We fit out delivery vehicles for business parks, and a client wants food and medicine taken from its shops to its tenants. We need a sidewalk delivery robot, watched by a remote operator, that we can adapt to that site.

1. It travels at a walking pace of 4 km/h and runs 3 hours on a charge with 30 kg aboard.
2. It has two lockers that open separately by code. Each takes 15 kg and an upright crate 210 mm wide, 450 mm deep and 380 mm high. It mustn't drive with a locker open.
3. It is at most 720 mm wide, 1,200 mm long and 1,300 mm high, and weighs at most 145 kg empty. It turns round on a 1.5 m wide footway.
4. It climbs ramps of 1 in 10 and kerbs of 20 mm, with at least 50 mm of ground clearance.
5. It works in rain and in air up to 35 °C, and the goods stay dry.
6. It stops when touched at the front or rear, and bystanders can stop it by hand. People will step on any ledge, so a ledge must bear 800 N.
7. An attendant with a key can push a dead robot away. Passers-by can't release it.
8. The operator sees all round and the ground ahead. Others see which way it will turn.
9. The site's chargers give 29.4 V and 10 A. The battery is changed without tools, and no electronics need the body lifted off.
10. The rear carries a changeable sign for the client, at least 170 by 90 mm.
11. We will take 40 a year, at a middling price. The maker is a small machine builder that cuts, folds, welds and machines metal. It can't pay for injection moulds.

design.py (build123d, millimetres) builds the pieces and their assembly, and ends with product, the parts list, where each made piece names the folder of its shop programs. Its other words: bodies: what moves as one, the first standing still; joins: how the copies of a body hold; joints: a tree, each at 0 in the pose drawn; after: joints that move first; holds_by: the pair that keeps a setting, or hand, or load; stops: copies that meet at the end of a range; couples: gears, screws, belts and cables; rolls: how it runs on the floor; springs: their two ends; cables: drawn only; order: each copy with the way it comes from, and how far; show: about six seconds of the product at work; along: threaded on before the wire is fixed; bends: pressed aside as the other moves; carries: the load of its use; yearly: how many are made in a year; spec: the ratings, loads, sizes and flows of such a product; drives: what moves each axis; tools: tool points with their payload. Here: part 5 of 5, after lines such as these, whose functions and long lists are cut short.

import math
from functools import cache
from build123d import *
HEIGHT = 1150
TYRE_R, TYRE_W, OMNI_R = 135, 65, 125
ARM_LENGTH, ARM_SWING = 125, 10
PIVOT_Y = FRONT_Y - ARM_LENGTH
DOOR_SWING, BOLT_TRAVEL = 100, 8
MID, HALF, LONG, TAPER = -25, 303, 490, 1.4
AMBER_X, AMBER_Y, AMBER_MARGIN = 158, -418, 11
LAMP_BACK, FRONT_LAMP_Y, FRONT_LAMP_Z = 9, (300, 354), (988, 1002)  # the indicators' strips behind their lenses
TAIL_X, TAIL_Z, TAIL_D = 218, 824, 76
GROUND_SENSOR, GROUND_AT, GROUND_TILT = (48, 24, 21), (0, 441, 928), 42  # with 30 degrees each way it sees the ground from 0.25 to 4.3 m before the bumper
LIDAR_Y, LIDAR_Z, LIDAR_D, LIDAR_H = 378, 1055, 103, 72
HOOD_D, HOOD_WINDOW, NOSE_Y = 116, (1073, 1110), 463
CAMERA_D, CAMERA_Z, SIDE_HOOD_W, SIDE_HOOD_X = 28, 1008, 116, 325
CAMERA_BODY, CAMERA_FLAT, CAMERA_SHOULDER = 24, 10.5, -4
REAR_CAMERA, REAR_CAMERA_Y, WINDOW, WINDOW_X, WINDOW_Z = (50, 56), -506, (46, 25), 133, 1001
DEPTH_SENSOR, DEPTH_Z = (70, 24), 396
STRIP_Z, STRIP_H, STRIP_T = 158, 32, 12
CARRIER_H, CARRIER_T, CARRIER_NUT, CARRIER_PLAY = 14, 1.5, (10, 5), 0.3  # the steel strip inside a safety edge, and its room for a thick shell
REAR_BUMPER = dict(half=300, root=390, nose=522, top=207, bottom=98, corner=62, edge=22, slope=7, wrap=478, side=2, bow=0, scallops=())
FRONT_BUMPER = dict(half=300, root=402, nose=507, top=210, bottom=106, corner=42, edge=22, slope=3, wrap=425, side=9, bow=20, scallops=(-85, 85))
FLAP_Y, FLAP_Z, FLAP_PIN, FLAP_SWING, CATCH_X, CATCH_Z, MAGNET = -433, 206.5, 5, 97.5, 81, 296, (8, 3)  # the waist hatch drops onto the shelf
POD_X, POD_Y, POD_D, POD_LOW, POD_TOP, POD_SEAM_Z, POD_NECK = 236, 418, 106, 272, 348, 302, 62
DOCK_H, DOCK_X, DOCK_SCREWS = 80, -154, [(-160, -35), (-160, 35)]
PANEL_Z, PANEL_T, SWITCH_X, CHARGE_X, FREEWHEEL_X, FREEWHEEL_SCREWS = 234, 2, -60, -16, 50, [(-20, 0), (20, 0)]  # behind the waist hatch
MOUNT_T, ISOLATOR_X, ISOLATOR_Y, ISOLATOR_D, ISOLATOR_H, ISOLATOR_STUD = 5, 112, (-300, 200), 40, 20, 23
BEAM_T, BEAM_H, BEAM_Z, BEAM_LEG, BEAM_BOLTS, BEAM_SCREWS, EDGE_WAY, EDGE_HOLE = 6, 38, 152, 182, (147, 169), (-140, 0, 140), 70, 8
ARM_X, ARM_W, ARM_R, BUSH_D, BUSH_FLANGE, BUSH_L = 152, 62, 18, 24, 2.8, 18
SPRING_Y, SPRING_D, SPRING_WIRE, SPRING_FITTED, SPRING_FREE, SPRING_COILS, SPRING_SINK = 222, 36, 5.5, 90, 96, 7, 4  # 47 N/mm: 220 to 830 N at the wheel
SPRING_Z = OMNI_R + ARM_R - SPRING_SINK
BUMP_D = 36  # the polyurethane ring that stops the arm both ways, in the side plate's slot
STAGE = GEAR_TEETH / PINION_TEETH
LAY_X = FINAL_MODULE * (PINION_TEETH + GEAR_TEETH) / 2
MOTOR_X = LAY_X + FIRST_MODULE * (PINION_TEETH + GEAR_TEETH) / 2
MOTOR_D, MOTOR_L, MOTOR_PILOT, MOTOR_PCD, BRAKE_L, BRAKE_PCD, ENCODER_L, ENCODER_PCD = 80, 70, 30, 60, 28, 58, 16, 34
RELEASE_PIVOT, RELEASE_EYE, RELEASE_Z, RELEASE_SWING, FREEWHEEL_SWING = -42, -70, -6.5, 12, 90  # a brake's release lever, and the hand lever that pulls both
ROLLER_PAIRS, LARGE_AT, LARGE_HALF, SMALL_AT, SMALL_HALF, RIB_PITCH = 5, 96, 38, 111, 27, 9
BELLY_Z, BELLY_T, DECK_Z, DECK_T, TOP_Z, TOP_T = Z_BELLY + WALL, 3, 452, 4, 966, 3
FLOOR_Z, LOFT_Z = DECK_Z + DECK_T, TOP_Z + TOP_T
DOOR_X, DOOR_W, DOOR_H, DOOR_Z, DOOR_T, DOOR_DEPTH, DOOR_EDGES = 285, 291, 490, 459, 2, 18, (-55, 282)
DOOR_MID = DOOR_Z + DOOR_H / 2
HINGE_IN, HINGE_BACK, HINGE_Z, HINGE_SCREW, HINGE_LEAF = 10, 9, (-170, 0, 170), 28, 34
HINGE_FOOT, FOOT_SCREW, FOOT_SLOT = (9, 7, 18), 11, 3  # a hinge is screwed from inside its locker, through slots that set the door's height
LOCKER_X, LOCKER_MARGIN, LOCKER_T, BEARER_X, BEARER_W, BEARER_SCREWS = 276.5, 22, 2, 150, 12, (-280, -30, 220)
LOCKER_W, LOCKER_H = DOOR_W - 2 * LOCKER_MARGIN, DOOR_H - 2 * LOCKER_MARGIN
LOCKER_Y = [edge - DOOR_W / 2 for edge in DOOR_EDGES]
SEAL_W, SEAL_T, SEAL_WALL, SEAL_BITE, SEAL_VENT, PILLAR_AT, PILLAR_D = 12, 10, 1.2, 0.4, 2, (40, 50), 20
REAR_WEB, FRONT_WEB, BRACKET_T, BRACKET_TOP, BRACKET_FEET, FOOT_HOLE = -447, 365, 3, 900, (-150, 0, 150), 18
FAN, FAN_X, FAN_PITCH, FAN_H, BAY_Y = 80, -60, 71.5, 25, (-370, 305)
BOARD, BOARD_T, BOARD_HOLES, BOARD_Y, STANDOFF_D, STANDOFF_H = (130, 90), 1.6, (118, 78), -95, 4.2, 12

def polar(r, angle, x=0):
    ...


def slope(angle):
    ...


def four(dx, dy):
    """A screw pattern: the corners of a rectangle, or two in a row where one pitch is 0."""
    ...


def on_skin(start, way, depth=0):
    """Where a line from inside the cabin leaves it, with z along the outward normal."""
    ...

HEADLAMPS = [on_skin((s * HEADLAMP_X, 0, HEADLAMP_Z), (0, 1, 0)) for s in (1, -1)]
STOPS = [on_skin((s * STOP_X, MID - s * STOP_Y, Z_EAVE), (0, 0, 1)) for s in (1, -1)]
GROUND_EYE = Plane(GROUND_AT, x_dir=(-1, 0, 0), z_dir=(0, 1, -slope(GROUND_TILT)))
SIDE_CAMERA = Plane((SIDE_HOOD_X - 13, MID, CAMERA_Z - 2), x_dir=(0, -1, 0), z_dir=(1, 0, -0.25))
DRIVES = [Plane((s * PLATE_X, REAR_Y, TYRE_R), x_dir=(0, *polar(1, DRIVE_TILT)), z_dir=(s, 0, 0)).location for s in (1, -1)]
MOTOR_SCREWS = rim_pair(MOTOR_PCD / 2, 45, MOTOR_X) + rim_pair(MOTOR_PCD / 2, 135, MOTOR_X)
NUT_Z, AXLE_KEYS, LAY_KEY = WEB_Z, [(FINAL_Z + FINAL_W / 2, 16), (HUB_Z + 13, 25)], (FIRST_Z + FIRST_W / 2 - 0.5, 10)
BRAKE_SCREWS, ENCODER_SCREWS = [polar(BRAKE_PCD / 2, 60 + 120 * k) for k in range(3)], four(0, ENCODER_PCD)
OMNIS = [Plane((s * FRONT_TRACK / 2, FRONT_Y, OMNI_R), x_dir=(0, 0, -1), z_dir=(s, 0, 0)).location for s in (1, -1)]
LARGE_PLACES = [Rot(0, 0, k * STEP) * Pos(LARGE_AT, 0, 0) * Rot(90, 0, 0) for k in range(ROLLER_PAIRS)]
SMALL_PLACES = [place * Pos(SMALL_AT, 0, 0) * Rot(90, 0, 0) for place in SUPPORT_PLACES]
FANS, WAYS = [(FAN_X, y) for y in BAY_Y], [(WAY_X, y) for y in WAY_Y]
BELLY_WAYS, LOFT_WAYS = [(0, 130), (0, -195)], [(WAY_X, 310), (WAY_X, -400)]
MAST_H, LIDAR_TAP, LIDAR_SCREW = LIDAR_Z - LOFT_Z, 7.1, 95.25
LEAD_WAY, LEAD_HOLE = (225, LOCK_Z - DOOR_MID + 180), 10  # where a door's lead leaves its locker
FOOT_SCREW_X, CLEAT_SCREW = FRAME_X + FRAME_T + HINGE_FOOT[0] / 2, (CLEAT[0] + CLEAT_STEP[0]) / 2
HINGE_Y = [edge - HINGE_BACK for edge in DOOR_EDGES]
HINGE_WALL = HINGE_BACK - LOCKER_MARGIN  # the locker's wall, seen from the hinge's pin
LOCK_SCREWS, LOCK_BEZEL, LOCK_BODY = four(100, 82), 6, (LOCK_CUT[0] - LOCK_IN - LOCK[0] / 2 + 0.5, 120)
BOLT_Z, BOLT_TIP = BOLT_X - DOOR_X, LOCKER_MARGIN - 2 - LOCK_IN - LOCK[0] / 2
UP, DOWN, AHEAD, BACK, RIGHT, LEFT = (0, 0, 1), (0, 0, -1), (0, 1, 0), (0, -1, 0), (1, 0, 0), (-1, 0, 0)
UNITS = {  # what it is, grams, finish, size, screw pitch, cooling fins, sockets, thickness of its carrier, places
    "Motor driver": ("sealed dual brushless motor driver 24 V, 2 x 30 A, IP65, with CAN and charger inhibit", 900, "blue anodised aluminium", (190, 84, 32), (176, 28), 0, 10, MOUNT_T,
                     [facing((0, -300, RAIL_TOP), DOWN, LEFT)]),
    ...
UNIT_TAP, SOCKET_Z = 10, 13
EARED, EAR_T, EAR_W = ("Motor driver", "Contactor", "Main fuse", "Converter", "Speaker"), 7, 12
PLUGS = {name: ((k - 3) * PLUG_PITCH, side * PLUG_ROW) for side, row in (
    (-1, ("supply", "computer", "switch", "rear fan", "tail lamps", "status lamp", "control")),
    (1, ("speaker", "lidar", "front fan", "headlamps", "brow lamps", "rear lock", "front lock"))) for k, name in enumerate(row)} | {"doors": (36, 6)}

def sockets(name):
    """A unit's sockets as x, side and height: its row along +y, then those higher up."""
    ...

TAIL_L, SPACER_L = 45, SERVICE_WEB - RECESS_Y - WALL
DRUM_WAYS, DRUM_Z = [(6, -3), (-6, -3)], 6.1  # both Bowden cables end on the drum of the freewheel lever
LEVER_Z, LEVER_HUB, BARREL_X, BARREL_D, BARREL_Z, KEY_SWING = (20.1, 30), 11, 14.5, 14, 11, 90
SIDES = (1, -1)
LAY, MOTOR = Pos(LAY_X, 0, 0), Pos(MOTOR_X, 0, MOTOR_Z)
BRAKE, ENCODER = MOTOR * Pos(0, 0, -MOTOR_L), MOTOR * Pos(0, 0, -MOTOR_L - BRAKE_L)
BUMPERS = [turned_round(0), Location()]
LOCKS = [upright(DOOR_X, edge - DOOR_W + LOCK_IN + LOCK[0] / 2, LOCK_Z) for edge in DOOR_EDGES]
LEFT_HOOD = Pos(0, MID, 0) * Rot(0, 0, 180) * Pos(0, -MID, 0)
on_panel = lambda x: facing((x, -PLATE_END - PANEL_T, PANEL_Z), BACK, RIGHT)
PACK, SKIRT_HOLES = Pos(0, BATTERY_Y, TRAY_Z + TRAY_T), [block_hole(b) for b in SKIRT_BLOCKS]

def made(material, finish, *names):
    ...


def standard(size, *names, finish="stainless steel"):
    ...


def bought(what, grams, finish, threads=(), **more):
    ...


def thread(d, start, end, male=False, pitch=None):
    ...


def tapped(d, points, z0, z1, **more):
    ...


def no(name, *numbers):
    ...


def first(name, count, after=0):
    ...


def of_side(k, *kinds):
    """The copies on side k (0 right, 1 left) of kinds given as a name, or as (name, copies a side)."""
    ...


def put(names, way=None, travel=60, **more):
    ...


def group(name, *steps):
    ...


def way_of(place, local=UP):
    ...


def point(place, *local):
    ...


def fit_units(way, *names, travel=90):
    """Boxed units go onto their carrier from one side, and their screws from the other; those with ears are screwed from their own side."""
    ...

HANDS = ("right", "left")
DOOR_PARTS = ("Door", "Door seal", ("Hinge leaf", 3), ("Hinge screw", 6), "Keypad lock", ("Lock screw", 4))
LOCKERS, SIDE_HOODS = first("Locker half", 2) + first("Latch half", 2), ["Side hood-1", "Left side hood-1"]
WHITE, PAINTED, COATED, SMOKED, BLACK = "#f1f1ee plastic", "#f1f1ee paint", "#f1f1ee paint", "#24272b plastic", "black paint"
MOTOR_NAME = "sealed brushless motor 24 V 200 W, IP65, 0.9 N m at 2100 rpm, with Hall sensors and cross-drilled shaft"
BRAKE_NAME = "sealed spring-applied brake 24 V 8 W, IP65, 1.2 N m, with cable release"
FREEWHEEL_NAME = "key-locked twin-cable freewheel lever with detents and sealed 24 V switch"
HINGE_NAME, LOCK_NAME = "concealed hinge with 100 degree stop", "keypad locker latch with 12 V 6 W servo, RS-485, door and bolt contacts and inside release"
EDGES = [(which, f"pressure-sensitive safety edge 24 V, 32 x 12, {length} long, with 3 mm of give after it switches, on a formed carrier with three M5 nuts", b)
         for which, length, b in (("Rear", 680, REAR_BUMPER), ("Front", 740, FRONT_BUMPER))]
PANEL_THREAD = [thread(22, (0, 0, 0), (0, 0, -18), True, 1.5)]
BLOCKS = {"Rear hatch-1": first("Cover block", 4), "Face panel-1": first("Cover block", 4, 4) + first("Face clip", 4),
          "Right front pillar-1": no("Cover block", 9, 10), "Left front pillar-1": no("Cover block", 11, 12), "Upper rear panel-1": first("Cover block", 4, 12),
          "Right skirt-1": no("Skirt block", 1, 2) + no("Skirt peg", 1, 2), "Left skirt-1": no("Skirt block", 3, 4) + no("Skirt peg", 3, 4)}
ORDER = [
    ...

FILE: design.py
    put("Battery-1", RIGHT, 480), put("Battery screw-1", UP, 25),
    *[step for k, (s, hand) in enumerate(zip(SIDES, ("Right", "Left"))) for step in (
        put(f"{hand} pod-1", (s, 1, 0), 160), put(of_side(k, ("Pod screw", 2)), (s, 0, 0), 130),
        {"put": no("Scanner", k + 1), "path": [[0, 0, -35], [0, 100, 0]]}, put(of_side(k, ("Scanner screw", 2)), DOWN, 30),
        group(f"{hand} skirt", put(f"{hand} skirt-1"), put(BLOCKS[f"{hand} skirt-1"], (-s, 0, 0), 120), put(of_side(k, ("Skirt insert", 2)), DOWN)),
        put(f"@{hand} skirt", (s, 0, 0), 130), put(of_side(k, ("Skirt screw", 2)), DOWN))],
    *[{"put": [f"{hand} tub-1"], "path": [[s * 30, 0, 0], [s * 55, -38, 0], [s * 180, 0, 0]]} for s, hand in zip(SIDES, ("Right", "Left"))],
    put(first("Panel screw", 6), DOWN, 300), put("Undertray-1", DOWN, 100), put(first("Undertray screw", 8), DOWN),
    group("computer", put("Service tray-1"), put(first("Hatch spacer", 2), BACK), put(no("Plate screw", 1, 2), AHEAD),
          *fit_units(BACK, "Network switch"), *fit_units(AHEAD, "Computer")),
    put("@computer", BACK, 170), put(first("Panel screw", 4, 16), BACK),
    group("hatch", put("Rear hatch-1"), put("Hatch seal-1", AHEAD, 130), put(no("Cover block", 1, 2), LEFT), put(no("Cover block", 3, 4), RIGHT)),
    put("@hatch", BACK, 140), put("Marking plate-1", BACK), put(no("Plate screw", 3, 4), BACK),
]

ROLLERS = [(f"{HANDS[k]} {size.lower()} roller {j + 1}", k, size, k * ROLLER_PAIRS + j + 1, OMNIS[k] * at)
           for k in (0, 1) for size, places in (("Large", LARGE_PLACES), ("Small", SMALL_PLACES)) for j, at in enumerate(places)]
ENDS = ("rear", "front")
pairs = lambda a, b, how: [[x, y, how] for x, y in zip(a, b)]
to_one = lambda many, one, how: [[x, one, how] for x in many]

# ================================================================ cables
# 25.2 V, 60 A: battery dock, main switch, fuse box, contactors 1 and 2 in series, motor driver, and back over the fuse box's minus bar (10 mm2).
#   The charging socket has a 15 A way in the fuse box (1.5 mm2), so the main switch cuts it too; its third pole inhibits the driver while a plug is in.
#   The driver feeds each motor (20 A peak, with its Hall sensors) and each encoder (5 V); it and the pack talk to the computer over CAN.
#   The frame is bonded to 0 V at one screw of the distribution board.
# 25.2 V, 3 A: fuse box to the safety controller. Its inputs are both stop buttons, both safety edges, both scanners, the stop receiver, the freewheel lever's
#   switch and the door loop, which runs through the door and bolt contacts of both locks. Its two channels hold the contactors in and feed both brakes (0.35 A each),
#   so that the motors can't keep the brakes open, and a third enables the driver. The brakes give 440 N, or 0.38 g, and the driver is set to 0.3 g:
#   the front wheels would lift at 0.43 g. The freewheel lever, once its key is turned, opens both brakes by two Bowden cables, with no power.
# 12 V, 20 A: fuse box (15 A), converter, distribution board. Fused outputs feed the computer (5 A), the switch (2.5 A), speaker, lidar, fans, status lamp,
#   eye lamps and both locks; switched outputs, set by the computer, feed the headlamps and tail lamps. The status lamp takes its orders over CAN and works the indicators:
#   on each side the strip behind the amber lens, and through it the strip behind the front lens (0.5 A a side).
#   An RS-485 pair from the computer runs over the board to the locks (codes, release, state of door and bolt) and to the eye lamps (each of the eight arcs).
# 48 V over Ethernet: the switch feeds the router and the four cameras. 5 V over USB: the computer feeds the ground, depth, proximity and inertial sensors.
# Grey, blue and yellow leads are sheathed and have all their cores in them; each ends in a keyed plug, drawn as its socket only
# Each lead is tied to the frame along its way; the ties are not drawn
# The leads of the roof, the face and the scanners have 300 mm to spare, so that a hand reaches their plugs; these loops are not drawn
RED, MINUS, GREY, BLUE, YELLOW = "red rubber", "black rubber", "dark grey rubber", "blue rubber", "yellow rubber"
LANES = [(0, 0)] + [polar(8, 60 * k) for k in range(6)] + [polar(14, 30 + 60 * k) for k in range(6)]
RISERS = {"front belly": (BELLY_WAYS[0], BELLY_Z), "rear belly": (BELLY_WAYS[1], BELLY_Z), "rear deck": (WAYS[0], DECK_Z), "front deck": (WAYS[1], DECK_Z),
          "front loft": (LOFT_WAYS[0], TOP_Z), "rear loft": (LOFT_WAYS[1], TOP_Z)}


def end(place, at=(0, 0, 0), way=UP):
    """A terminal: where a lead ends, and the way in which it leaves."""
    return {"at": Vector(point(place, *at)), "way": Vector(way_of(place, way))}


def port(name, k, copy=0):
    x, side, z = sockets(name)[k]
    return end(UNITS[name][8][copy], (x, side * UNITS[name][3][1] / 2, z), (0, side, 0))


def plug(name):
    return end(Pos(0, BOARD_Y, BELLY_Z + STANDOFF_H + BOARD_T), (*PLUGS[name], 0))


def up(riser, lane):
    """A lane through one of the grommets."""
    (x, y), z = RISERS[riser]
    return [(x + LANES[lane][0], y + LANES[lane][1], z + rise) for rise in (-20, 24)]


def down(riser, lane):
    return up(riser, lane)[::-1]


def cable(d, finish, start, *way, body=None, bend=3.5):
    """A lead along straight runs, its corners bent to a radius of bend diameters; its start and its first corners may ride on another body."""
    *corners, stop = way
    reach = 4 * d + 4
    line = [start["at"], start["at"] + start["way"] * reach, *map(Vector, corners), stop["at"] + stop["way"] * reach, stop["at"]]
    runs = [b - a for a, b in zip(line, line[1:])]
    ways = [run.normalized() for run in runs]
    cuts = [0, *(bend * d * slope(a.get_angle(b) / 2) for a, b in zip(ways, ways[1:])), 0]
    through = []
    for k, (run, along) in enumerate(zip(runs, ways)):
        fit = min(1, run.length / max(cuts[k] + cuts[k + 1], 0.01))
        a, b = line[k] + along * cuts[k] * fit, line[k + 1] - along * cuts[k + 1] * fit
        for corner, at in enumerate((a, b) if (b - a).length > 3 else ((a + b) / 2,), k):
            if not through or (at - Vector(through[-1][1])).length > 2 or k == len(runs) - 1:
                through.append([body if body and corner <= 2 else "chassis", [round(v, 1) for v in at], [round(v, 3) for v in along]])
    return {"d": d, "finish": finish, "through": through}


dock = lambda y: end(PACK, (DOCK_X, y, DOCK_H - 5))
main_switch = lambda x: end(on_panel(SWITCH_X), (x, 0, -36), DOWN)
charging = lambda x: end(on_panel(CHARGE_X), (x, 0, -30), DOWN)
freewheel = lambda x, y, z=0: end(on_panel(FREEWHEEL_X), (x, y, z), DOWN)
release = lambda k, z: end(DRIVES[k] * BRAKE, (RELEASE_EYE, 0, z), DOWN)
past_computer = lambda x, y=-352: [(x, y, 560), (x, y, 705)]  # up before its fins, and over its top
to_switch = lambda x: [(x, -365, 820), (x, -400, 745), (x, -463, 735)]  # down before the router, and out through the window
motor = lambda k: end(DRIVES[k] * MOTOR, (MOTOR_D / 2 + 10, 0, -47), RIGHT)
brake = lambda k: end(DRIVES[k] * BRAKE, (41, 0, -18), RIGHT)
encoder = lambda k: end(DRIVES[k] * ENCODER, (24, 0, -9.5), RIGHT)
scanner = lambda s: end(Pos(s * POD_X, POD_Y, POD_LOW + 26), (0, -14, 0), BACK)
edge = lambda k: end(BUMPERS[k], (EDGE_WAY, (REAR_BUMPER, FRONT_BUMPER)[k]["nose"] + 4, STRIP_Z), BACK)
button = lambda k: end(STOPS[k].location, (0, 0, -36), DOWN)
headlamp = lambda k, y=0: end(HEADLAMPS[k].location, (0, y, -38), DOWN)
tail_lamp = lambda s, way: end(Pos(s * TAIL_X, REAR_WEB - 9, TAIL_Z), tuple(Vector(way) * TAIL_D / 2), way)
side_camera = lambda s: end((Location() if s > 0 else LEFT_HOOD) * SIDE_CAMERA.location, (0, -CAMERA_BODY / 2, -20), (0, -0.9, -0.436))
lidar = lambda s: end(Pos(s * 38, LIDAR_Y, LIDAR_Z), way=DOWN)
fan = lambda k: end(Pos(FAN_X + FAN / 2, BAY_Y[k], FLOOR_Z + 18), way=RIGHT)
lock = lambda k: end(LOCKS[k], (LOCK_BODY[0] + LOCK_BODY[1], 0, -17), RIGHT)


def strip(start, way):
    """Where a lead leaves the back of an indicator's strip."""
    return end(on_skin(start, way, LAMP_BACK).location, way=DOWN)


def indicator_leads(s, socket):
    """From the status lamp to the low end of the rear strip, and from its high end along the eave to the front one."""
    low, high, front = strip((s * 166, 0, 949), BACK), strip((0, AMBER_Y - 8, 999), (s, 0, 0)), strip((0, FRONT_LAMP_Y[0] + 6, sum(FRONT_LAMP_Z) / 2), (s, 0, 0))
    return [cable(4, GREY, port("Status lamp", socket), (s * 115, -430, 951), low), cable(3, GREY, high, (s * 240, -385, 995), (s * 240, 270, 995), front)]


def lead_way(k):
    """Up a door beside its hinges, over a crate's top in a slack bow that takes the swing, and out through the locker's wall."""
    wall, (x, z) = LOCKER_Y[k] + LOCKER_W / 2, LEAD_WAY
    return [(DOOR_X - 13, wall - 14, DOOR_MID + z - 43), (x + 20, wall - 50, DOOR_MID + z + 19), *[(x, wall + dy, DOOR_MID + z) for dy in (-20, 20)]]


BOWDEN_BEND, BOWDEN_SWEEP, BOWDEN_WAYS = 10, -76, [(-31, -252, 222), (30, -280, 146)]  # each sheath sweeps across the middle, the right one over the left


def bowden(k):
    """Its sheath bears in the freewheel unit; a quarter turn of the drum draws the wire 5.7 mm, which lifts the brake's lever."""
    lead = cable(5, MINUS, freewheel(*DRUM_WAYS[k], 1), BOWDEN_WAYS[k], release(k, BOWDEN_SWEEP)["at"], release(k, RELEASE_Z - 1.5), bend=BOWDEN_BEND)
    lead["through"].insert(0, ["freewheel lever", point(on_panel(FREEWHEEL_X), *DRUM_WAYS[k], DRUM_Z), list(AHEAD)])
    lead["through"][-1][0] = f"{HANDS[k]} brake release"
    return lead


CABLES = [
    # traction
    cable(7, RED, dock(-24), (-148, -60, 252), (-114, -120, 250), (-104, -230, 244), main_switch(-5)),
    cable(7, RED, main_switch(5), (-90, -225, 242), (-102, -130, 250), (-102, 70, 252), (-45, 96, 256), port("Main fuse", 1)),
    cable(7, RED, port("Main fuse", 0), port("Contactor", 0)),
    cable(7, RED, port("Contactor", 2), (-35, 150, 236), (35, 150, 236), port("Contactor", 0, 1)),
    cable(7, RED, port("Contactor", 2, 1), port("Motor driver", 0)),
    cable(7, MINUS, dock(24), (-146, 114, 234), (0, 114, 240), port("Main fuse", 3)),
    cable(7, MINUS, port("Main fuse", 2), (-84, 60, 262), port("Motor driver", 9)),
    cable(6, GREY, charging(-4), (-8, -230, 240), (-6, -90, 251), (-10, 70, 251), (-33, 120, 254), port("Main fuse", 6)),
    cable(4, YELLOW, charging(4), (25, -270, 232), (46, -205, 240), (46, -205, 273), port("Motor driver", 2)),
    cable(4, BLUE, dock(0), (-150, 0, 255), (-120, -50, 270), (-52, -80, 280), port("Motor driver", 7)),
    cable(7, GREY, motor(0), (75, -110, 268), port("Motor driver", 1)),
    cable(7, GREY, motor(1), (-75, -110, 268), port("Motor driver", 8)),
    cable(4, BLUE, encoder(0), (22, -130, 250), port("Motor driver", 3)),
    cable(4, BLUE, encoder(1), (-22, -130, 250), port("Motor driver", 6)),
    cable(4, BLUE, port("Motor driver", 4), *up("rear belly", 1), (30, -230, 400), *up("rear deck", 1), *past_computer(68), port("Computer", 1)),
    # the stop circuit
    cable(4, YELLOW, brake(0), (42, -115, 255), (22, -165, 268), *up("rear belly", 7), (40, -165, 364), (86, -135, 362), port("Safety controller", 15)),
    cable(4, YELLOW, brake(1), (-42, -115, 255), (-24, -165, 268), *up("rear belly", 9), (-70, -150, 364), port("Safety controller", 13)),
    cable(4, YELLOW, freewheel(0, 7), (8, -260, 240), *up("rear belly", 11), (-50, -200, 372), (-86, -150, 364), port("Safety controller", 12)),
    cable(4, YELLOW, plug("doors"), (45, -95, 362), (70, -82, 359), port("Safety controller", 14)),
    bowden(0), bowden(1),
    cable(4, GREY, port("Main fuse", 4), *up("front belly", 1), port("Safety controller", 7)),
    cable(4, YELLOW, port("Contactor", 1), *up("front belly", 4), port("Safety controller", 4)),
    cable(4, YELLOW, port("Contactor", 1, 1), *up("front belly", 12), port("Safety controller", 8)),
    cable(4, YELLOW, port("Motor driver", 5), *up("rear belly", 4), (-70, -165, 392), (-70, 70, 392), port("Safety controller", 1)),
    cable(4, YELLOW, edge(0), (-70, -440, 160), (-66, -380, 185), (-53, -240, 237), *up("rear belly", 3), (-85, -159, 384), (-86, 70, 392), port("Safety controller", 0)),
    cable(4, YELLOW, edge(1), (70, 380, 165), (60, 190, 195), (12, 140, 235), *up("front belly", 0), port("Safety controller", 6)),
    cable(4, YELLOW, scanner(1), (196, 359, 296), (198, 356, 255), (151, 342, 245), (112, 279, 245), (112, 160, 255), *up("front belly", 7),
          port("Safety controller", 9)),
    cable(4, YELLOW, scanner(-1), (-196, 358, 296), (-196, 358, 256), (-150, 339, 245), (-114, 280, 243), (-112, 160, 255), *up("front belly", 9),
          port("Safety controller", 3)),
    cable(4, YELLOW, button(0), (80, -370, 1020), *down("rear loft", 7), (76, -345, 890), (76, -345, 540), *down("rear deck", 7), (88, -330, 400),
          (88, 70, 396), port("Safety controller", 11)),
    cable(4, YELLOW, button(1), (20, 295, 1020), *down("front loft", 4), *down("front deck", 4), (-30, 230, 400), port("Safety controller", 2)),
    cable(4, YELLOW, port("Stop receiver", 0), (110, 380, 590), (110, 335, 575), *down("front deck", 7), (72, 230, 400), port("Safety controller", 10)),
    cable(4, BLUE, port("Safety controller", 5), (-8, 70, 402), (30, -330, 410), *up("rear deck", 2), *past_computer(60, -344), port("Computer", 2)),
    # 12 V
    cable(6, GREY, port("Main fuse", 5), (20, 60, 275), *up("rear belly", 6), port("Converter", 1)),
    cable(6, GREY, port("Converter", 0), (-40, -200, 358), plug("supply")),
    cable(6, GREY, plug("computer"), (20, -320, 392), *up("rear deck", 3), *past_computer(40), port("Computer", 3)),
    cable(4, GREY, plug("switch"), (30, -320, 384), *up("rear deck", 6), (90, -362, 560), (90, -362, 725), (55, -463, 725), port("Network switch", 7)),
    cable(4, GREY, plug("rear fan"), (20, -340, 400), *up("rear deck", 10), fan(0)),
    cable(4, GREY, plug("tail lamps"), (50, -320, 380), *up("rear deck", 12), (135, -360, 540), (165, -425, 750), (170, -466, 765), tail_lamp(1, DOWN)),
    cable(4, GREY, tail_lamp(1, LEFT), tail_lamp(-1, RIGHT)),
    cable(4, GREY, plug("status lamp"), (45, -320, 402), *up("rear deck", 9), (28, -334, 540), (24, -334, 900), port("Status lamp", 1)),
    *indicator_leads(1, 0), *indicator_leads(-1, 3),
    cable(5, BLUE, plug("control"), (62, -320, 390), *up("rear deck", 8), *past_computer(12, -340), port("Computer", 4)),
    cable(4, GREY, plug("speaker"), (-40, -30, 408), (40, 120, 404), (36, 150, 350), port("Speaker", 0)),
    cable(4, GREY, plug("lidar"), (-26, -30, 414), (50, 250, 414), *up("front deck", 0), *up("front loft", 0), lidar(1)),
    cable(4, GREY, plug("front fan"), (-14, -30, 408), (25, 255, 400), *up("front deck", 10), fan(1)),
    cable(4, GREY, plug("headlamps"), (0, -30, 414), (58, 250, 402), *up("front deck", 1), (124, 335, 555), headlamp(0, -8)),
    cable(4, GREY, headlamp(0, 8), (115, 340, 578), (-115, 340, 578), headlamp(1)),
    cable(4, GREY, plug("brow lamps"), (16, -30, 408), (54, 250, 408), *up("front deck", 2), (30, 335, 870), (10, 380, 882), port("Brow lamp", 0)),
    cable(4, GREY, port("Brow lamp", 1), (0, 385, 920), port("Brow lamp", 0, 1)),
    cable(4, GREY, lock(0), *lead_way(0), (200, -50, 945), (100, 280, 945), (76, 296, 890), *down("front deck", 12), (62, 250, 420), (32, -30, 414),
          plug("rear lock"), body="rear door"),
    cable(4, GREY, lock(1), *lead_way(1), (90, 290, 800), *down("front deck", 6), (66, 250, 410), (48, -30, 408), plug("front lock"), body="front door"),
    # data
    cable(4, BLUE, port("Computer", 8), (-88, -398, 760), (-92, -400, 900), (-40, -415, 945), port("Status lamp", 2)),
    cable(4, BLUE, port("Computer", 9), (-95, -440, 728), (-55, -463, 725), port("Network switch", 0)),
    cable(4, BLUE, port("Inertial sensor", 0), (83, -319, 400), *up("rear deck", 0), *past_computer(100), port("Computer", 0)),
    cable(4, BLUE, end(Pos(0, -493, DEPTH_Z), way=AHEAD), *up("rear deck", 11), (40, -366, 505), *past_computer(-34, -362), port("Computer", 6)),
    cable(4, BLUE, end(Pos(WINDOW_X, -471, WINDOW_Z), way=AHEAD), *down("rear loft", 12), (0, -385, 830), (-11, -425, 735), port("Computer", 5)),
    cable(4, BLUE, port("Speaker", 1), (-36, 150, 350), (-56, 120, 410), (-56, -40, 418), (24, -335, 418), *up("rear deck", 4), (35, -352, 500),
          *past_computer(-57), port("Computer", 7)),
    cable(4, BLUE, port("Router", 2), (-75, -425, 900), (-80, -385, 860), *to_switch(-39)[1:], port("Network switch", 1)),
    cable(4, BLUE, end(Pos(0, REAR_CAMERA_Y + 44, CAMERA_Z), way=AHEAD), *down("rear loft", 4), *to_switch(39), port("Network switch", 6)),
    cable(4, BLUE, side_camera(1), (235, MID, 1050), (200, -200, 1005), (100, -340, 1000), *down("rear loft", 1), *to_switch(24), port("Network switch", 5)),
    cable(4, BLUE, side_camera(-1), (-235, MID, 1050), (-150, -200, 1010), (20, -250, 1010), (52, -360, 1005), *down("rear loft", 3), *to_switch(8), port("Network switch", 4)),
    cable(4, BLUE, end(Pos(0, NOSE_Y - 25, CAMERA_Z), way=BACK), (34, 400, 1000), (90, 340, 990), (90, -340, 990), *down("rear loft", 2), *to_switch(-4),
          port("Network switch", 3)),
    cable(4, BLUE, lidar(-1), (27, 240, 1010), (81, 139, 1000), (72, -340, 1000), *down("rear loft", 0), *to_switch(-24),
          port("Network switch", 2)),
    cable(4, BLUE, end(GROUND_EYE.location, (0, 0, -GROUND_SENSOR[2]), DOWN), (-28, 402, 952), (-12, 398, 886), (-12, 335, 886), (40, 325, 905), *up("front loft", 3),
          (56, 240, 1018), (50, -330, 1018), *down("rear loft", 5), (45, -385, 900), (23, -400, 760), port("Computer", 10)),
    cable(3, MINUS, port("Aerial", 0), (50, -310, 985), *down("rear loft", 9), port("Router", 1)),
    cable(3, MINUS, port("Aerial", 0, 1), (62, -5, 985), (62, -350, 985), *down("rear loft", 8), port("Router", 0)),
]

product = {
    "name": "Pavement delivery robot",
    "yearly": 40,
    "pieces": {
        **made("mild steel S235", BLACK, "Side plate", "Top rail", "Rear cross tube", "Front cross tube", "Low cross tube", "Battery tray", "Rear mount plate",
               "Front mount plate", "Step tube", "Rear corner rib", "Front corner rib", "Service panel"),
        **made("structural steel S355", BLACK, "Bumper beam"),
        **made("aluminium 6061-T6", "aluminium", "Gear case", "Gear lid", "Front arm", "Pivot spacer", "Spring seat", "Lidar mast", "Bearer", "Large core"),
        **made("aluminium 6061-T6", "black anodised aluminium", "Rim", "Omni hub"),
        **made("aluminium 6061-T6", COATED, "Panel cleat"),
        **made("aluminium 7075-T6", "black anodised aluminium", "Roller support"),
        **made("case-hardening steel 16MnCr5", "steel", "Final gear", "First gear", "Layshaft", "Motor pinion"),
        **made("alloy steel 42CrMo4", "steel", "Axle"),
        **made("alloy steel 42CrMo4", "zinc steel", "Stub axle", "Pivot shaft"),
        **made("stainless steel 303", "stainless steel", "Gear spacer", "Seal sleeve", "Hub spacer", "Axle spacer"),
        **made("spring steel", "red paint", "Spring"),
        **made("card", "grey paper", "Case gasket"),  # oil-proof gasket paper
        **made("acetal (POM)", "#2a2a2c plastic", "Pivot bush"),
        **made("brass C360", "brass", "Large sleeve", "Small sleeve"),
        **made("rubber NR", "black rubber", "Tyre", "Large roller", "Small roller"),
        **made("aluminium 5052-H32", "aluminium", "Belly tray", "Top plate", "Rear bracket", "Front bracket", "Service tray", "Locker half", "Latch half", "Undertray"),
        **made("aluminium 5052-H32", COATED, "Deck", "Frame plate", "Jamb", "Door", "Left panel"),
        **made("aluminium 5052-H32", "#dfe5f2 paint", "Marking plate"),
        **made("aluminium 5052-H32", "#a9aca9 paint", "Bumper end plate"),
        **made("aluminium 6063-T6", COATED, "Header", "Mullion", "Sill", "Eave"),
        **made("aluminium 6063-T6", "anodised aluminium", "Short post", "Tall post"),
        **made("ASA", WHITE, "Roof", "Upper rear panel", "Rear hatch", "Right tub", "Left tub", "Right front pillar", "Left front pillar", "Right skirt",
               "Left skirt", "Rear bumper", "Front bumper",
               "Cover block", "Skirt block", "Skirt peg", "Roof pillar"),
        **made("PC", "#0c0c0e plastic", "Face panel"),
        **made("PC", SMOKED, "Rear lens"),
        **made("acrylic", "#33362f plastic", "Long side lens", "Short side lens", "Hood pane"),
        **made("resin", SMOKED, "Right corner lens", "Left corner lens", "Right front lens", "Left front lens", "Right eye", "Left eye"),
        **made("resin", "#b8431f plastic", "Right amber lens", "Left amber lens"),
        **made("resin", "#d9cdf5 plastic", "Right brow", "Left brow"),
        **made("PA12", PAINTED, "Right rear pillar", "Left rear pillar", "Tub centre", "Sensor cover", "Lidar hood", "Side hood", "Left side hood", "Waist hatch",
               "Right waist corner", "Left waist corner", "Right pod", "Left pod", "Front cover"),
        **made("PA12", "#2d2f31 paint", "Wheel cap", "Omni cover"),
        **made("PA12", WHITE, "Bumper end block", "Strike box", "Face clip", "Duct"),
        **made("PA12", "#18181a plastic", "Sensor pocket", *(f"{hand} {which} coaming" for hand in ("Right", "Left") for which in ("rear", "side", "front", "face"))),
        **made("FR4", "green", "Distribution board"),
        "Motor": bought(MOTOR_NAME, 1700, BLACK, tapped(5, [(x - MOTOR_X, y) for x, y in MOTOR_SCREWS], 0, -12) + tapped(4, BRAKE_SCREWS, -MOTOR_L,
            10 - MOTOR_L)),
        "Motor rotor": bought(MOTOR_NAME, 500, "steel"),
        "Brake": bought(BRAKE_NAME, 560, "zinc steel", tapped(3, ENCODER_SCREWS, -BRAKE_L, 8 - BRAKE_L)),
        "Brake disc": bought(BRAKE_NAME, 30, "dark grey plastic"),
        "Brake lever": bought(BRAKE_NAME, 12, "zinc steel"),
        "Freewheel unit": bought(FREEWHEEL_NAME, 110, "black plastic", tapped(4, FREEWHEEL_SCREWS, 0, UNIT_TAP)),
        "Freewheel lever": bought(FREEWHEEL_NAME, 20, "yellow plastic"),
        "Freewheel lock": bought(FREEWHEEL_NAME, 18, "chrome"),
        "Encoder": bought("potted magnetic shaft-end encoder 5 V, IP67, 1024 lines", 35, "black plastic"),
        "Shaft magnet": bought("diametric NdFeB magnet in a brass cap 11 x 7, bore 8", 4, "brass"),
        "Shaft seal": bought("shaft seal DIN 3760 22 x 35 x 7", 7, "black rubber", material="rubber NBR"),
        **{name: bought(f"parallel key DIN 6885 A 5 x 5 x {length}", round(length / 6, 1), "steel", material="steel C45")
           for name, length in (("Gear key", AXLE_KEYS[0][1]), ("Wheel key", AXLE_KEYS[1][1]), ("Lay key", LAY_KEY[1]))},
        "Bump ring": bought(f"polyurethane bush 20 x {BUMP_D} x 10, 90 Shore A", 8, "black rubber", material="rubber"),
        "Spring buffer": bought("polyurethane spring ISO 10069-1, 20 x 40, 90 Shore A", 12, "#c9a227 rubber", material="rubber"),
        "Pivot washer": bought("mudguard washer 8.4 x 30 x 1.5", 8, "stainless steel", material="stainless steel 304"),
        "Battery": bought("sealed lithium-ion battery pack 25.2 V 36 Ah with protection circuit, thermistor, 80 A fuse and CAN", 8200, "#3a3d42 plastic"),
        "Battery dock": bought("sealed blind-mate battery dock 48 V 100 A with CAN contacts", 260, "black plastic", tapped(6, DOCK_SCREWS, 0, 12)),
        **{name: bought("wing screw DIN 316 M5 x 16", 8, "stainless steel", tapped(5, [(0, 0)], 0, -16, male=True), material="stainless steel 304")
           for name in ("Battery screw", "Skirt screw")},
        "Main switch": bought("sealed battery isolator switch 48 V 100 A", 90, "red plastic", PANEL_THREAD),
        "Charging socket": bought("sealed three-pole charging socket 29.4 V 10 A with inhibit pin and cap", 35, "black plastic", PANEL_THREAD),
        "Stop button": bought("emergency stop button 22 mm, two break contacts, 24 V", 60, "#d81f35 plastic", PANEL_THREAD),
        "Panel nut": bought("panel nut M22 x 1.5", 4, "black plastic", [thread(22, (0, 0, 0), (0, 0, 6), pitch=1.5)]),
        **{f"{which} safety edge": bought(what, 280, "#1c1d22 rubber", material="rubber EPDM") for which, what, _ in EDGES},
        **{f"{which} edge carrier": bought(what, 110, "stainless steel", [thread(5, (x, y, STRIP_Z), (x, y + CARRIER_NUT[1], STRIP_Z))
            for x in BEAM_SCREWS for y in [b["nose"] + CARRIER_PLAY]], material="stainless steel 304") for which, what, b in EDGES},
        "Reflector": bought("red retro-reflector, curved, self-adhesive", 60, "#e0141f plastic", material="acrylic"),
        "Scanner": bought("sealed planar laser scanner 24 V 3 W, 270 degrees", 130, "black plastic"),
        "Isolator": bought("rubber buffer 40 x 20, M8 x 23 stud and M8 female", 70, "black rubber",
                           tapped(8, [(0, 0)], 0, 9) + tapped(8, [(0, 0)], ISOLATOR_H, ISOLATOR_H + ISOLATOR_STUD, male=True)),
        "Grommet": bought("rubber grommet 44 x 3", 5, "black rubber", material="rubber EPDM"),
        "Loft grommet": bought("collared rubber grommet 44 x 3, 8 high", 10, "black rubber", material="rubber EPDM"),
        "Bay grommet": bought("rubber grommet 60 x 3", 7, "black rubber", material="rubber EPDM"),

        "Deck grommet": bought("rubber grommet 44 x 4", 6, "black rubber", material="rubber EPDM"),
        "Locker grommet": bought("rubber grommet 10 x 2", 1, "black rubber", material="rubber EPDM"),
        "Cable bush": bought("push-in cable bush 8 x 6", 1, "black rubber", material="rubber EPDM"),
        "Door seal": bought(f"self-adhesive hollow EPDM sponge D-seal {SEAL_W} x {SEAL_T}, 50 N/m when squeezed by a third, 1.4 m", 30, "black foam", material="foam"),
        "Hatch seal": bought("self-adhesive EPDM sponge edge seal, 3.5 thick, 2.2 m", 40, "dark grey foam", material="foam"),
        **{f"{which} roof seal": bought(f"self-adhesive EPDM sponge strip 8 x 7, {length} long", 15, "dark grey foam", material="foam")
           for which, length in (("Rear", 1390), ("Front", 1360))},
        **{f"{hand} face seal": bought(f"self-adhesive EPDM sponge T-seal, 3.5 thick, 0.6 m, {hand.lower()} side", 10, "dark grey foam", material="foam")
           for hand in ("Right", "Left")},
        **{f"{hand} {name}": bought(f"potted flexible amber LED strip 12 V {watts} W, {length} long, with fixed leads, {hand.lower()} side", grams, "amber plastic")
           for hand in ("Right", "Left") for name, watts, length, grams in (("indicator", 4, 170, 20), ("front indicator", 2, 60, 8))},
        "Slot nut": bought("T-slot nut, slot 8, M5", 9, "zinc steel", tapped(5, [(0, 0)], 0, -5.5), material="mild steel S235"),
        "Hatch spacer": bought("hexagon spacer M4 x 50", 18, "stainless steel", tapped(4, [(0, 0)], 0, 12) + tapped(4, [(0, 0)], SPACER_L, SPACER_L - 12),
                               material="stainless steel 303"),
        "Hinge base": bought(HINGE_NAME, 30, "stainless steel", [thread(4, (x, HINGE_WALL, z), (x, HINGE_WALL + HINGE_FOOT[1], z))
                             for x in [FOOT_SCREW_X - DOOR_X + HINGE_IN] for z in (FOOT_SCREW, -FOOT_SCREW)], material="stainless steel 304"),
        "Hinge leaf": bought(HINGE_NAME, 70, "stainless steel", [thread(3, (0, 7, s * HINGE_SCREW), (0, 0, s * HINGE_SCREW)) for s in SIDES],
                             material="stainless steel 304"),
        "Keypad lock": bought(LOCK_NAME, 520, "#35322f paint", tapped(3, LOCK_SCREWS, 0, 4.5)),
        "Lock bolt": bought(LOCK_NAME, 40, "stainless steel", material="stainless steel 304"),
        "Fan": bought("fan 12 V 4 W, 80 x 25, IP55, 70 m3/h", 95, "black plastic"),
        "Lidar": bought("16-channel spinning lidar 12 V 8 W", 830, "#10222e plastic", tapped(6.35, [(0, 0)], 0, LIDAR_TAP, pitch=1.27)),
        "Lidar screw": bought("socket screw 1/4-20 UNC x 3 3/4", 26, "stainless steel", [thread(6.35, (0, 0, -70), (0, 0, -LIDAR_SCREW), True, 1.27)],
                              material="stainless steel 304"),
        "Camera": bought("sealed fisheye camera 2 W with fixed lead, powered over Ethernet", 45, "black plastic"),
        "Rear camera": bought("sealed wide-angle camera 3 W, powered over Ethernet", 160, "#1d1a1e plastic"),
        "Proximity sensor": bought("sealed rear proximity sensor 5 V 1 W, USB", 30, "black plastic"),
        "Depth sensor": bought("time-of-flight depth sensor 5 V 3 W, USB", 50, "#4a4850 plastic"),
        "Ground sensor": bought("sealed time-of-flight depth camera 5 V 3 W, IP67, 60 x 60 degrees, with fixed USB lead", 45, "black plastic"),
        "Headlamp": bought("sealed LED headlamp 12 V 5 W", 230, "aluminium"),
        "Tail lamp": bought("sealed red LED tail lamp 12 V 2 W", 120, "#8c0c20 plastic", tapped(5, [(0, 0)], 0, 12)),
        **{name: bought(what, grams, finish, tapped(4, four(*pitch), 0, UNIT_TAP) * (name not in EARED)) for name, (what, grams, finish, _, pitch, *_) in UNITS.items()},
        # the bearings have rubber seals; the gears and roller pins are greased; every screw in a tapped hole is set with thread-locker
        **standard("BEARING 6203", "Axle bearing inner", "Axle bearing outer", finish="steel"),
        **{f"Wheel bearing {which}": bought("sealed ball bearing 6403, 17 x 62 x 17", grams, "steel") for which, grams in (("inner", 80), ("outer", 190))},
        **standard("BEARING 6000", "Lay bearing inner", "Lay bearing outer", finish="steel"),
        **standard("BEARING 6002", "Hub bearing inner", "Hub bearing outer"),
        **standard("ISO2338 4x10", "Mast dowel"), **standard("ISO2338 4x16", "Case dowel"),
        **standard("ISO2338 8x55", "Large pin"), **standard("ISO2338 6x70", "Small pin"),
        **standard("ISO2338 3x14", "Pinion pin"), **standard("ISO4762 M3x10", "Encoder screw"), **standard("ISO4762 M4x35", "Brake screw"),
        **standard("ISO4762 M5x16", "Bearer screw"), **standard("ISO4762 M5x20", "Motor screw", "Support screw"), **standard("ISO4762 M5x25", "Case screw"),
        **standard("ISO4762 M6x12", "Dock screw"),
        **standard("ISO4762 M8x12", "Isolator screw"), **standard("ISO4762 M8x20", "Seat screw"),
        **standard("ISO7380 M3x6", "Lock screw"), **standard("ISO7380 M3x8", "Board screw", "Hinge screw"), **standard("ISO7380 M4x8", "Door screw"),
        **standard("ISO7380 M4x10", "Unit screw", "Freewheel screw"), **standard("ISO7380 M4x12", "Long unit screw", "Plate screw"), **standard("ISO7380 M4x40", "Fan screw"),
        **standard("ISO7380 M5x14", "Bumper screw"), **standard("ISO7380 M5x10", "Panel screw"), **standard("ISO7380 M5x12", "Tail lamp screw", "Frame screw", "Cleat screw"),
        **standard("ISO7380 M6x16", "Drive screw"), **standard("ISO7380 M8x16", "Pivot screw"), **standard("ISO7380 M8x20", "Post screw"),
        **standard("ISO7380 M8x25", "Beam bolt"),
        **standard("TAPPING 3.5x19", "Omni cover screw"), **standard("TAPPING 3.5x13", "Scanner screw"),
        **standard("TAPPING 4.8x13", "Hood screw", "Undertray screw"),
        **standard("TAPPING 4.8x16", "Base cover screw", "End plate screw"),
        **standard("TAPPING 4.8x19", "Deck screw", "Top screw", "Roof screw", "Pod screw"),
        **standard("ISO10511 M4", "Fan nut"), **standard("ISO7040 M8", "Beam nut"), **standard("ISO7040 M12", "Wheel nut", "Stub nut"),
        **standard("ISO7089 M5", "Frame washer"), **standard("ISO7089 M12", "Wheel washer", "Stub washer"), **standard("CLINCH M5", "Clinch nut"),
        **standard("CLINCH M4", "Unit nut"),
        **standard("STANDOFF M3x12", "Board standoff"), **standard("INSERT M5x8", "Skirt insert", finish="brass"),
        **standard("MAGNET 8x3", "Hatch magnet", "Door magnet", finish="nickel"), **standard("ORING 103x3", "Lidar seal", finish="black rubber"),
        **standard("RIVET 4x7", "Sill rivet", finish="aluminium"), **standard("RIVET 4x6", "Eave rivet", finish="aluminium"),
    },
    "bodies": {
        "chassis": ["Side plate-1"],
        **{f"{hand} wheel": of_side(k, "Axle", "Gear key", "Wheel key", "Final gear", "Gear spacer", "Seal sleeve", "Wheel bearing inner", "Axle bearing inner",
                                    "Rim", "Tyre", "Wheel washer", "Wheel nut", "Wheel cap") for k, hand in enumerate(HANDS)},
        **{f"{hand} layshaft": of_side(k, "Layshaft", "Lay key", "First gear", ("Lay bearing inner", 2)) for k, hand in enumerate(HANDS)},
        **{f"{hand} rotor": of_side(k, "Motor rotor", "Motor pinion", "Pinion pin", "Brake disc", "Shaft magnet") for k, hand in enumerate(HANDS)},
        **{f"{hand} arm": of_side(k, "Front arm", ("Pivot bush", 2), "Stub axle", "Axle spacer", "Bump ring", "Hub spacer", ("Hub bearing inner", 2),
                                  "Stub washer", "Stub nut") for k, hand in enumerate(HANDS)},
        **{f"{hand} omni wheel": of_side(k, "Omni hub", ("Hub bearing outer", 2), ("Roller support", 5), ("Support screw", 10), ("Large pin", 5),
            ("Small pin", 5), "Omni cover", ("Omni cover screw", 5)) for k, hand in enumerate(HANDS)},
        **{name: no(f"{size} roller", n) + no(f"{size} sleeve", n) + no("Large core", n) * (size == "Large") for name, _, size, n, _ in ROLLERS},
        **{f"{which} door": of_side(k, *DOOR_PARTS) for k, which in enumerate(ENDS)},
        **{f"{which} latch": of_side(k, "Lock bolt") for k, which in enumerate(ENDS)},
        **{f"{hand} brake release": of_side(k, "Brake lever") for k, hand in enumerate(HANDS)},
        "freewheel lever": ["Freewheel lever-1"], "freewheel lock": ["Freewheel lock-1"], "waist hatch": ["Waist hatch-1", *first("Hatch magnet", 2)],
    },
    "joins": [
        # MIG fillets on the chassis, TIG on the lockers and side frames
        *[[a, b, "weld"] for k in (1, 2) for a, b in [(f"Low cross tube-{k}", "Battery tray-1")]
          + [(f"Side plate-{k}", other) for other in (f"Top rail-{k}", f"Rear corner rib-{k}", f"Front corner rib-{k}", *first("Step tube", 2), *first("Low cross tube", 4))]
          + [(f"Top rail-{k}", f"{which} {what}-1") for which in ("Rear", "Front") for what in ("cross tube", "mount plate")]],
        ["Service panel-1", "Rear cross tube-1", "weld"], *pairs(first("Locker half", 2), first("Latch half", 2), "weld"),
        *[join for bearer in first("Bearer", 2) for join in to_one(LOCKERS, bearer, "weld")], *to_one(first("Panel cleat", 12), "Left panel-1", "weld"),
        *to_one(["Header-1", "Mullion-1", "Jamb-1", "Jamb-2"], "Frame plate-1", "weld"), *to_one(["Header-2", "Jamb-3", "Jamb-4"], "Frame plate-2", "weld"),
        # rings that turn are pressed on; the wheel bearing is pressed into the case and clamped by the wheel nut, and the other rings that stand slide into their seats
        *pairs(first("Axle bearing inner", 2), first("Axle", 2), "press"), *pairs(first("Pinion pin", 2), first("Motor pinion", 2), "press"),
        *pairs(first("Lay bearing inner", 4), no("Layshaft", 1, 1, 2, 2), "press"), *pairs(first("Wheel bearing outer", 2), first("Gear case", 2), "press"),
        *pairs(first("Hub bearing outer", 4), no("Omni hub", 1, 1, 2, 2), "press"), *pairs(first("Case dowel", 4), no("Gear case", 1, 1, 2, 2), "press"),
        *pairs(first("Shaft seal", 2), first("Gear case", 2), "press"), *pairs(first("First gear", 2), first("Layshaft", 2), "press"),
        *pairs(first("Cable bush", 2), first("Bumper beam", 2), "press"), *pairs(first("Pivot bush", 4), no("Front arm", 1, 1, 2, 2), "press"),
        *pairs(first("Bump ring", 2), first("Axle spacer", 2), "glue"), *pairs(first("Small pin", 10), first("Roller support", 10), "press"),
        *pairs(first("Small roller", 10), first("Small sleeve", 10), "overmould"), *pairs(first("Large roller", 10), first("Large core", 10), "overmould"),
        *pairs(first("Large sleeve", 10), first("Large core", 10), "glue"), *pairs(first("Spring buffer", 2), first("Spring seat", 2), "glue"),
        *pairs(first("Shaft magnet", 2), first("Motor rotor", 2), "glue"),  # retaining compound; warmed, the cap comes off for a change of brake
        *pairs(first("Tyre", 2), first("Rim", 2), "glue"), *pairs(first("Wheel cap", 2), first("Rim", 2), "snap"),
        *to_one(first("Clinch nut", 8) + first("Unit nut", 6) + first("Board standoff", 4), "Belly tray-1", "press"),
        *to_one(first("Clinch nut", 3, 8) + first("Clinch nut", 4, 16), "Rear bracket-1", "press"),
        *to_one(first("Clinch nut", 5, 11), "Front bracket-1", "press"), ["Clinch nut-21", "Battery tray-1", "press"],
        *pairs(first("Skirt insert", 4), first("Skirt block", 4), "press"), *to_one(first("Mast dowel", 4), "Lidar mast-1", "press"),
        *to_one(first("Face clip", 4), "Deck-1", "snap"), ["Lidar seal-1", "Lidar hood-1", "press"],
        # solvent cement between pieces of ASA, polyurethane adhesive elsewhere
        # a bead of sealant also closes the fixed covers' seams and the coamings' butt ends, and runs round the tail lamps, the lockers' ends and the frame plates; it is not drawn
        *[join for cover, blocks in BLOCKS.items() for join in to_one(blocks, cover, "glue")],
        *to_one(first("Roof pillar", 4) + ["Sensor cover-1", "Lidar hood-1", "Rear roof seal-1", "Front roof seal-1", *SIDE_HOODS], "Roof-1", "glue"),
        *pairs(first("Camera", 3), SIDE_HOODS + ["Lidar hood-1"], "glue"), *pairs(first("Hood pane", 2), SIDE_HOODS, "glue"),
        ["Sensor pocket-1", "Face panel-1", "glue"], ["Ground sensor-1", "Sensor pocket-1", "glue"],
        *to_one(["Rear camera-1", "Proximity sensor-1"], "Sensor cover-1", "glue"), ["Depth sensor-1", "Tub centre-1", "glue"],
        *to_one(first("Headlamp", 2) + ["Right brow-1", "Left brow-1", "Right eye-1", "Left eye-1"], "Face panel-1", "glue"),
        ["Hatch seal-1", "Rear hatch-1", "glue"], *pairs(first("Door magnet", 2), first("Strike box", 2), "glue"),
        *to_one(first("Bumper end block", 2), "Front bumper-1", "glue"),
        *to_one(first("Strike box", 2), "Frame plate-1", "glue"),
        *pairs(["Right rear pillar-1", "Right front pillar-1", "Left rear pillar-1", "Left front pillar-1"], first("Jamb", 4), "glue"),
        *pairs(first("Door seal", 4), first("Door", 2) + no("Left panel", 1, 1), "glue"), *pairs(first("Long side lens", 2), first("Eave", 2), "glue"),
        *pairs(first("Short side lens", 2), first("Eave", 2), "glue"),
        *[[a, b, "glue"] for k, hand in enumerate(("Right", "Left")) for a, b in (
            (f"{hand} corner lens-1", "Upper rear panel-1"), (f"{hand} corner lens-1", "Rear lens-1"), (f"{hand} amber lens-1", f"{hand} corner lens-1"),
            (f"{hand} front lens-1", f"{hand} front pillar-1"), (f"{hand} face seal-1", f"{hand} front pillar-1"),
            (f"{hand} indicator-1", f"{hand} amber lens-1"), (f"{hand} front indicator-1", f"{hand} front lens-1"),
            (f"{hand} rear coaming-1", f"{hand} corner lens-1"), (f"{hand} rear coaming-1", "Rear lens-1"), (f"{hand} side coaming-1", f"Eave-{k + 1}"),
            (f"{hand} front coaming-1", f"Eave-{k + 1}"), (f"{hand} front coaming-1", f"{hand} front lens-1"), (f"{hand} face coaming-1", "Face panel-1"),
            (f"Hatch magnet-{k + 1}", "Waist hatch-1"), (f"Hatch magnet-{k + 3}", f"{hand} waist corner-1"), (f"Reflector-{k + 1}", f"{hand} waist corner-1"))],
    ],
    "joints": [
        *[{"name": f"{hand} {what}", "type": "hinge", "on": "chassis", "moves": f"{hand} {what}", "at": point(DRIVES[k], x, 0, 0), "axis": [-1, 0, 0]}
          for k, hand in enumerate(HANDS) for what, x in (("wheel", 0), ("layshaft", LAY_X), ("rotor", MOTOR_X))],
        *[{"name": f"{hand} arm", "type": "hinge", "on": "chassis", "moves": f"{hand} arm", "at": [s * ARM_X, PIVOT_Y, OMNI_R], "axis": [1, 0, 0],
           "range": [0, ARM_SWING]} for s, hand in zip(SIDES, HANDS)],
        *[{"name": f"{hand} omni wheel", "type": "hinge", "on": f"{hand} arm", "moves": f"{hand} omni wheel", "at": point(OMNIS[k]), "axis": [-1, 0, 0]}
          for k, hand in enumerate(HANDS)],
        *[{"name": name, "type": "hinge", "on": f"{HANDS[k]} omni wheel", "moves": name, "at": point(at), "axis": list(way_of(at))}
          for name, k, _, _, at in ROLLERS],
        *[{"name": f"{which} door", "type": "hinge", "on": "chassis", "moves": f"{which} door", "at": [DOOR_X - HINGE_IN, y, DOOR_MID], "axis": [0, 0, 1],
           "range": [0, DOOR_SWING],
           "after": {f"{which} latch": BOLT_TRAVEL}, "holds_by": "hand"} for which, y in zip(ENDS, HINGE_Y)],
        *[{"name": f"{which} latch", "type": "slide", "on": f"{which} door", "moves": f"{which} latch", "at": point(at, BOLT_TIP + 20, 0, BOLT_Z),
           "axis": [0, 1, 0], "range": [0, BOLT_TRAVEL]} for which, at in zip(ENDS, LOCKS)],
        {"name": "waist hatch", "type": "hinge", "on": "chassis", "moves": "waist hatch", "at": [0, FLAP_Y, FLAP_Z], "axis": [1, 0, 0], "range": [0, FLAP_SWING],
         "holds_by": no("Hatch magnet", 1, 3)},
        {"name": "freewheel lever", "type": "hinge", "on": "chassis", "moves": "freewheel lever", "at": point(on_panel(FREEWHEEL_X), 0, 0, 15),
         "axis": [0, -1, 0], "range": [0, FREEWHEEL_SWING], "after": {"freewheel lock": KEY_SWING}, "holds_by": ["Freewheel unit-1", "Freewheel lever-1"]},
        {"name": "freewheel lock", "type": "hinge", "on": "chassis", "moves": "freewheel lock", "at": point(on_panel(FREEWHEEL_X), BARREL_X, 0, 15),
         "axis": [0, -1, 0], "range": [0, KEY_SWING], "holds_by": ["Freewheel unit-1", "Freewheel lock-1"]},
        *[{"name": f"{hand} brake release", "type": "hinge", "on": "chassis", "moves": f"{hand} brake release", "range": [0, RELEASE_SWING],
           "at": point(DRIVES[k] * BRAKE, RELEASE_PIVOT, 0, RELEASE_Z), "axis": list(way_of(DRIVES[k], BACK))} for k, hand in enumerate(HANDS)],
    ],
    "stops": [
        *[{"joint": f"{hand} arm", "at": at, "between": of_side(k, "Bump ring", "Side plate")} for k, hand in enumerate(HANDS) for at in (0, ARM_SWING)],
        *[{"joint": f"{which} door", "at": DOOR_SWING, "between": no("Hinge leaf", 3 * k + 1) + no("Hinge base", 3 * k + 1)} for k, which in enumerate(ENDS)],
        *[{"joint": f"{which} door", "at": 0, "between": of_side(k, "Door seal", "Latch half")} for k, which in enumerate(ENDS)],
        *[{"joint": f"{which} latch", "at": at, "between": of_side(k, "Lock bolt", "Keypad lock")} for k, which in enumerate(ENDS) for at in (0, BOLT_TRAVEL)],
        *[{"joint": "waist hatch", "at": at, "between": ["Waist hatch-1", other]} for at, other in ((0, "Right waist corner-1"), (FLAP_SWING, "Rear bumper-1"))],
        *[{"joint": "freewheel lever", "at": at, "between": ["Freewheel lever-1", "Freewheel unit-1"]} for at in (0, FREEWHEEL_SWING)],
    ],
    "couples": [couple for k, hand in enumerate(HANDS) for couple in (
        {"follows": f"{hand} layshaft", "drive": f"{hand} wheel", "ratio": -STAGE, "between": of_side(k, "Layshaft", "Final gear")},
        {"follows": f"{hand} rotor", "drive": f"{hand} layshaft", "ratio": -STAGE, "between": of_side(k, "Motor pinion", "First gear")},
        {"follows": f"{hand} brake release", "drive": "freewheel lever", "ratio": RELEASE_SWING / FREEWHEEL_SWING, "cable": True})],
    "springs": [{"copy": f"Spring-{k + 1}", "from": ["chassis", [s * ARM_X, SPRING_Y, SPRING_Z + SPRING_FITTED]],
                 "to": [f"{HANDS[k]} arm", [s * ARM_X, SPRING_Y, SPRING_Z]]} for k, s in enumerate(SIDES)],
    "bends": [of_side(k, "Spring buffer", "Front arm") for k in (0, 1)],
    # 0.9 N m and 2100 rpm through 25 to 1 at 94 per cent: 21 N m and 84 rpm, which is 4.3 km/h; twice the torque at the driver's 20 A limit
    "drives": [*[{"joint": f"{hand} wheel", "by": of_side(k, "Motor", "Motor rotor"), "rated": 21, "peak": 42, "speed": 504, "brake": True}
                 for k, hand in enumerate(HANDS)],
               *[{"joint": f"{which} latch", "by": of_side(k, "Keypad lock", "Lock bolt"), "rated": 60, "peak": 100, "speed": 40}
                 for k, which in enumerate(ENDS)]],
    "tools": [{"on": f"Locker half-{k + 1}", "at": [0, y + 20, DOOR_MID - LOCKER_H / 2 + LOCKER_T], "payload_kg": 15} for k, y in enumerate(LOCKER_Y)],
    "rolls": {"along": [0, 1, 0], "wheels": [*[[f"{hand} wheel", f"Tyre-{k + 1}"] for k, hand in enumerate(HANDS)],
                                             *[[f"{hand} omni wheel", *of_side(k, ("Large roller", 5), ("Small roller", 5))] for k, hand in enumerate(HANDS)]]},
    "carries": [{"on": LOCKERS, "newtons": 300}],
    "cables": CABLES,
    "order": ORDER,
    "show": [
        {"light": True, "seconds": 0.3},
        {"move": {"roll": 900}, "seconds": 2},
        {"move": {"rear latch": BOLT_TRAVEL, "front latch": BOLT_TRAVEL}, "seconds": 0.3},
        {"move": {"rear door": 95, "front door": 95}, "seconds": 1.3},
        {"move": {"rear door": 0, "front door": 0}, "seconds": 1.2},
        {"move": {"rear latch": 0, "front latch": 0}, "seconds": 0.3},
        {"move": {"roll": 0}, "seconds": 1.8},
    ],
    "spec": {"size": [None, None, HEIGHT], "grams": 120000, "volts": 24, "run_hours": 3},
}
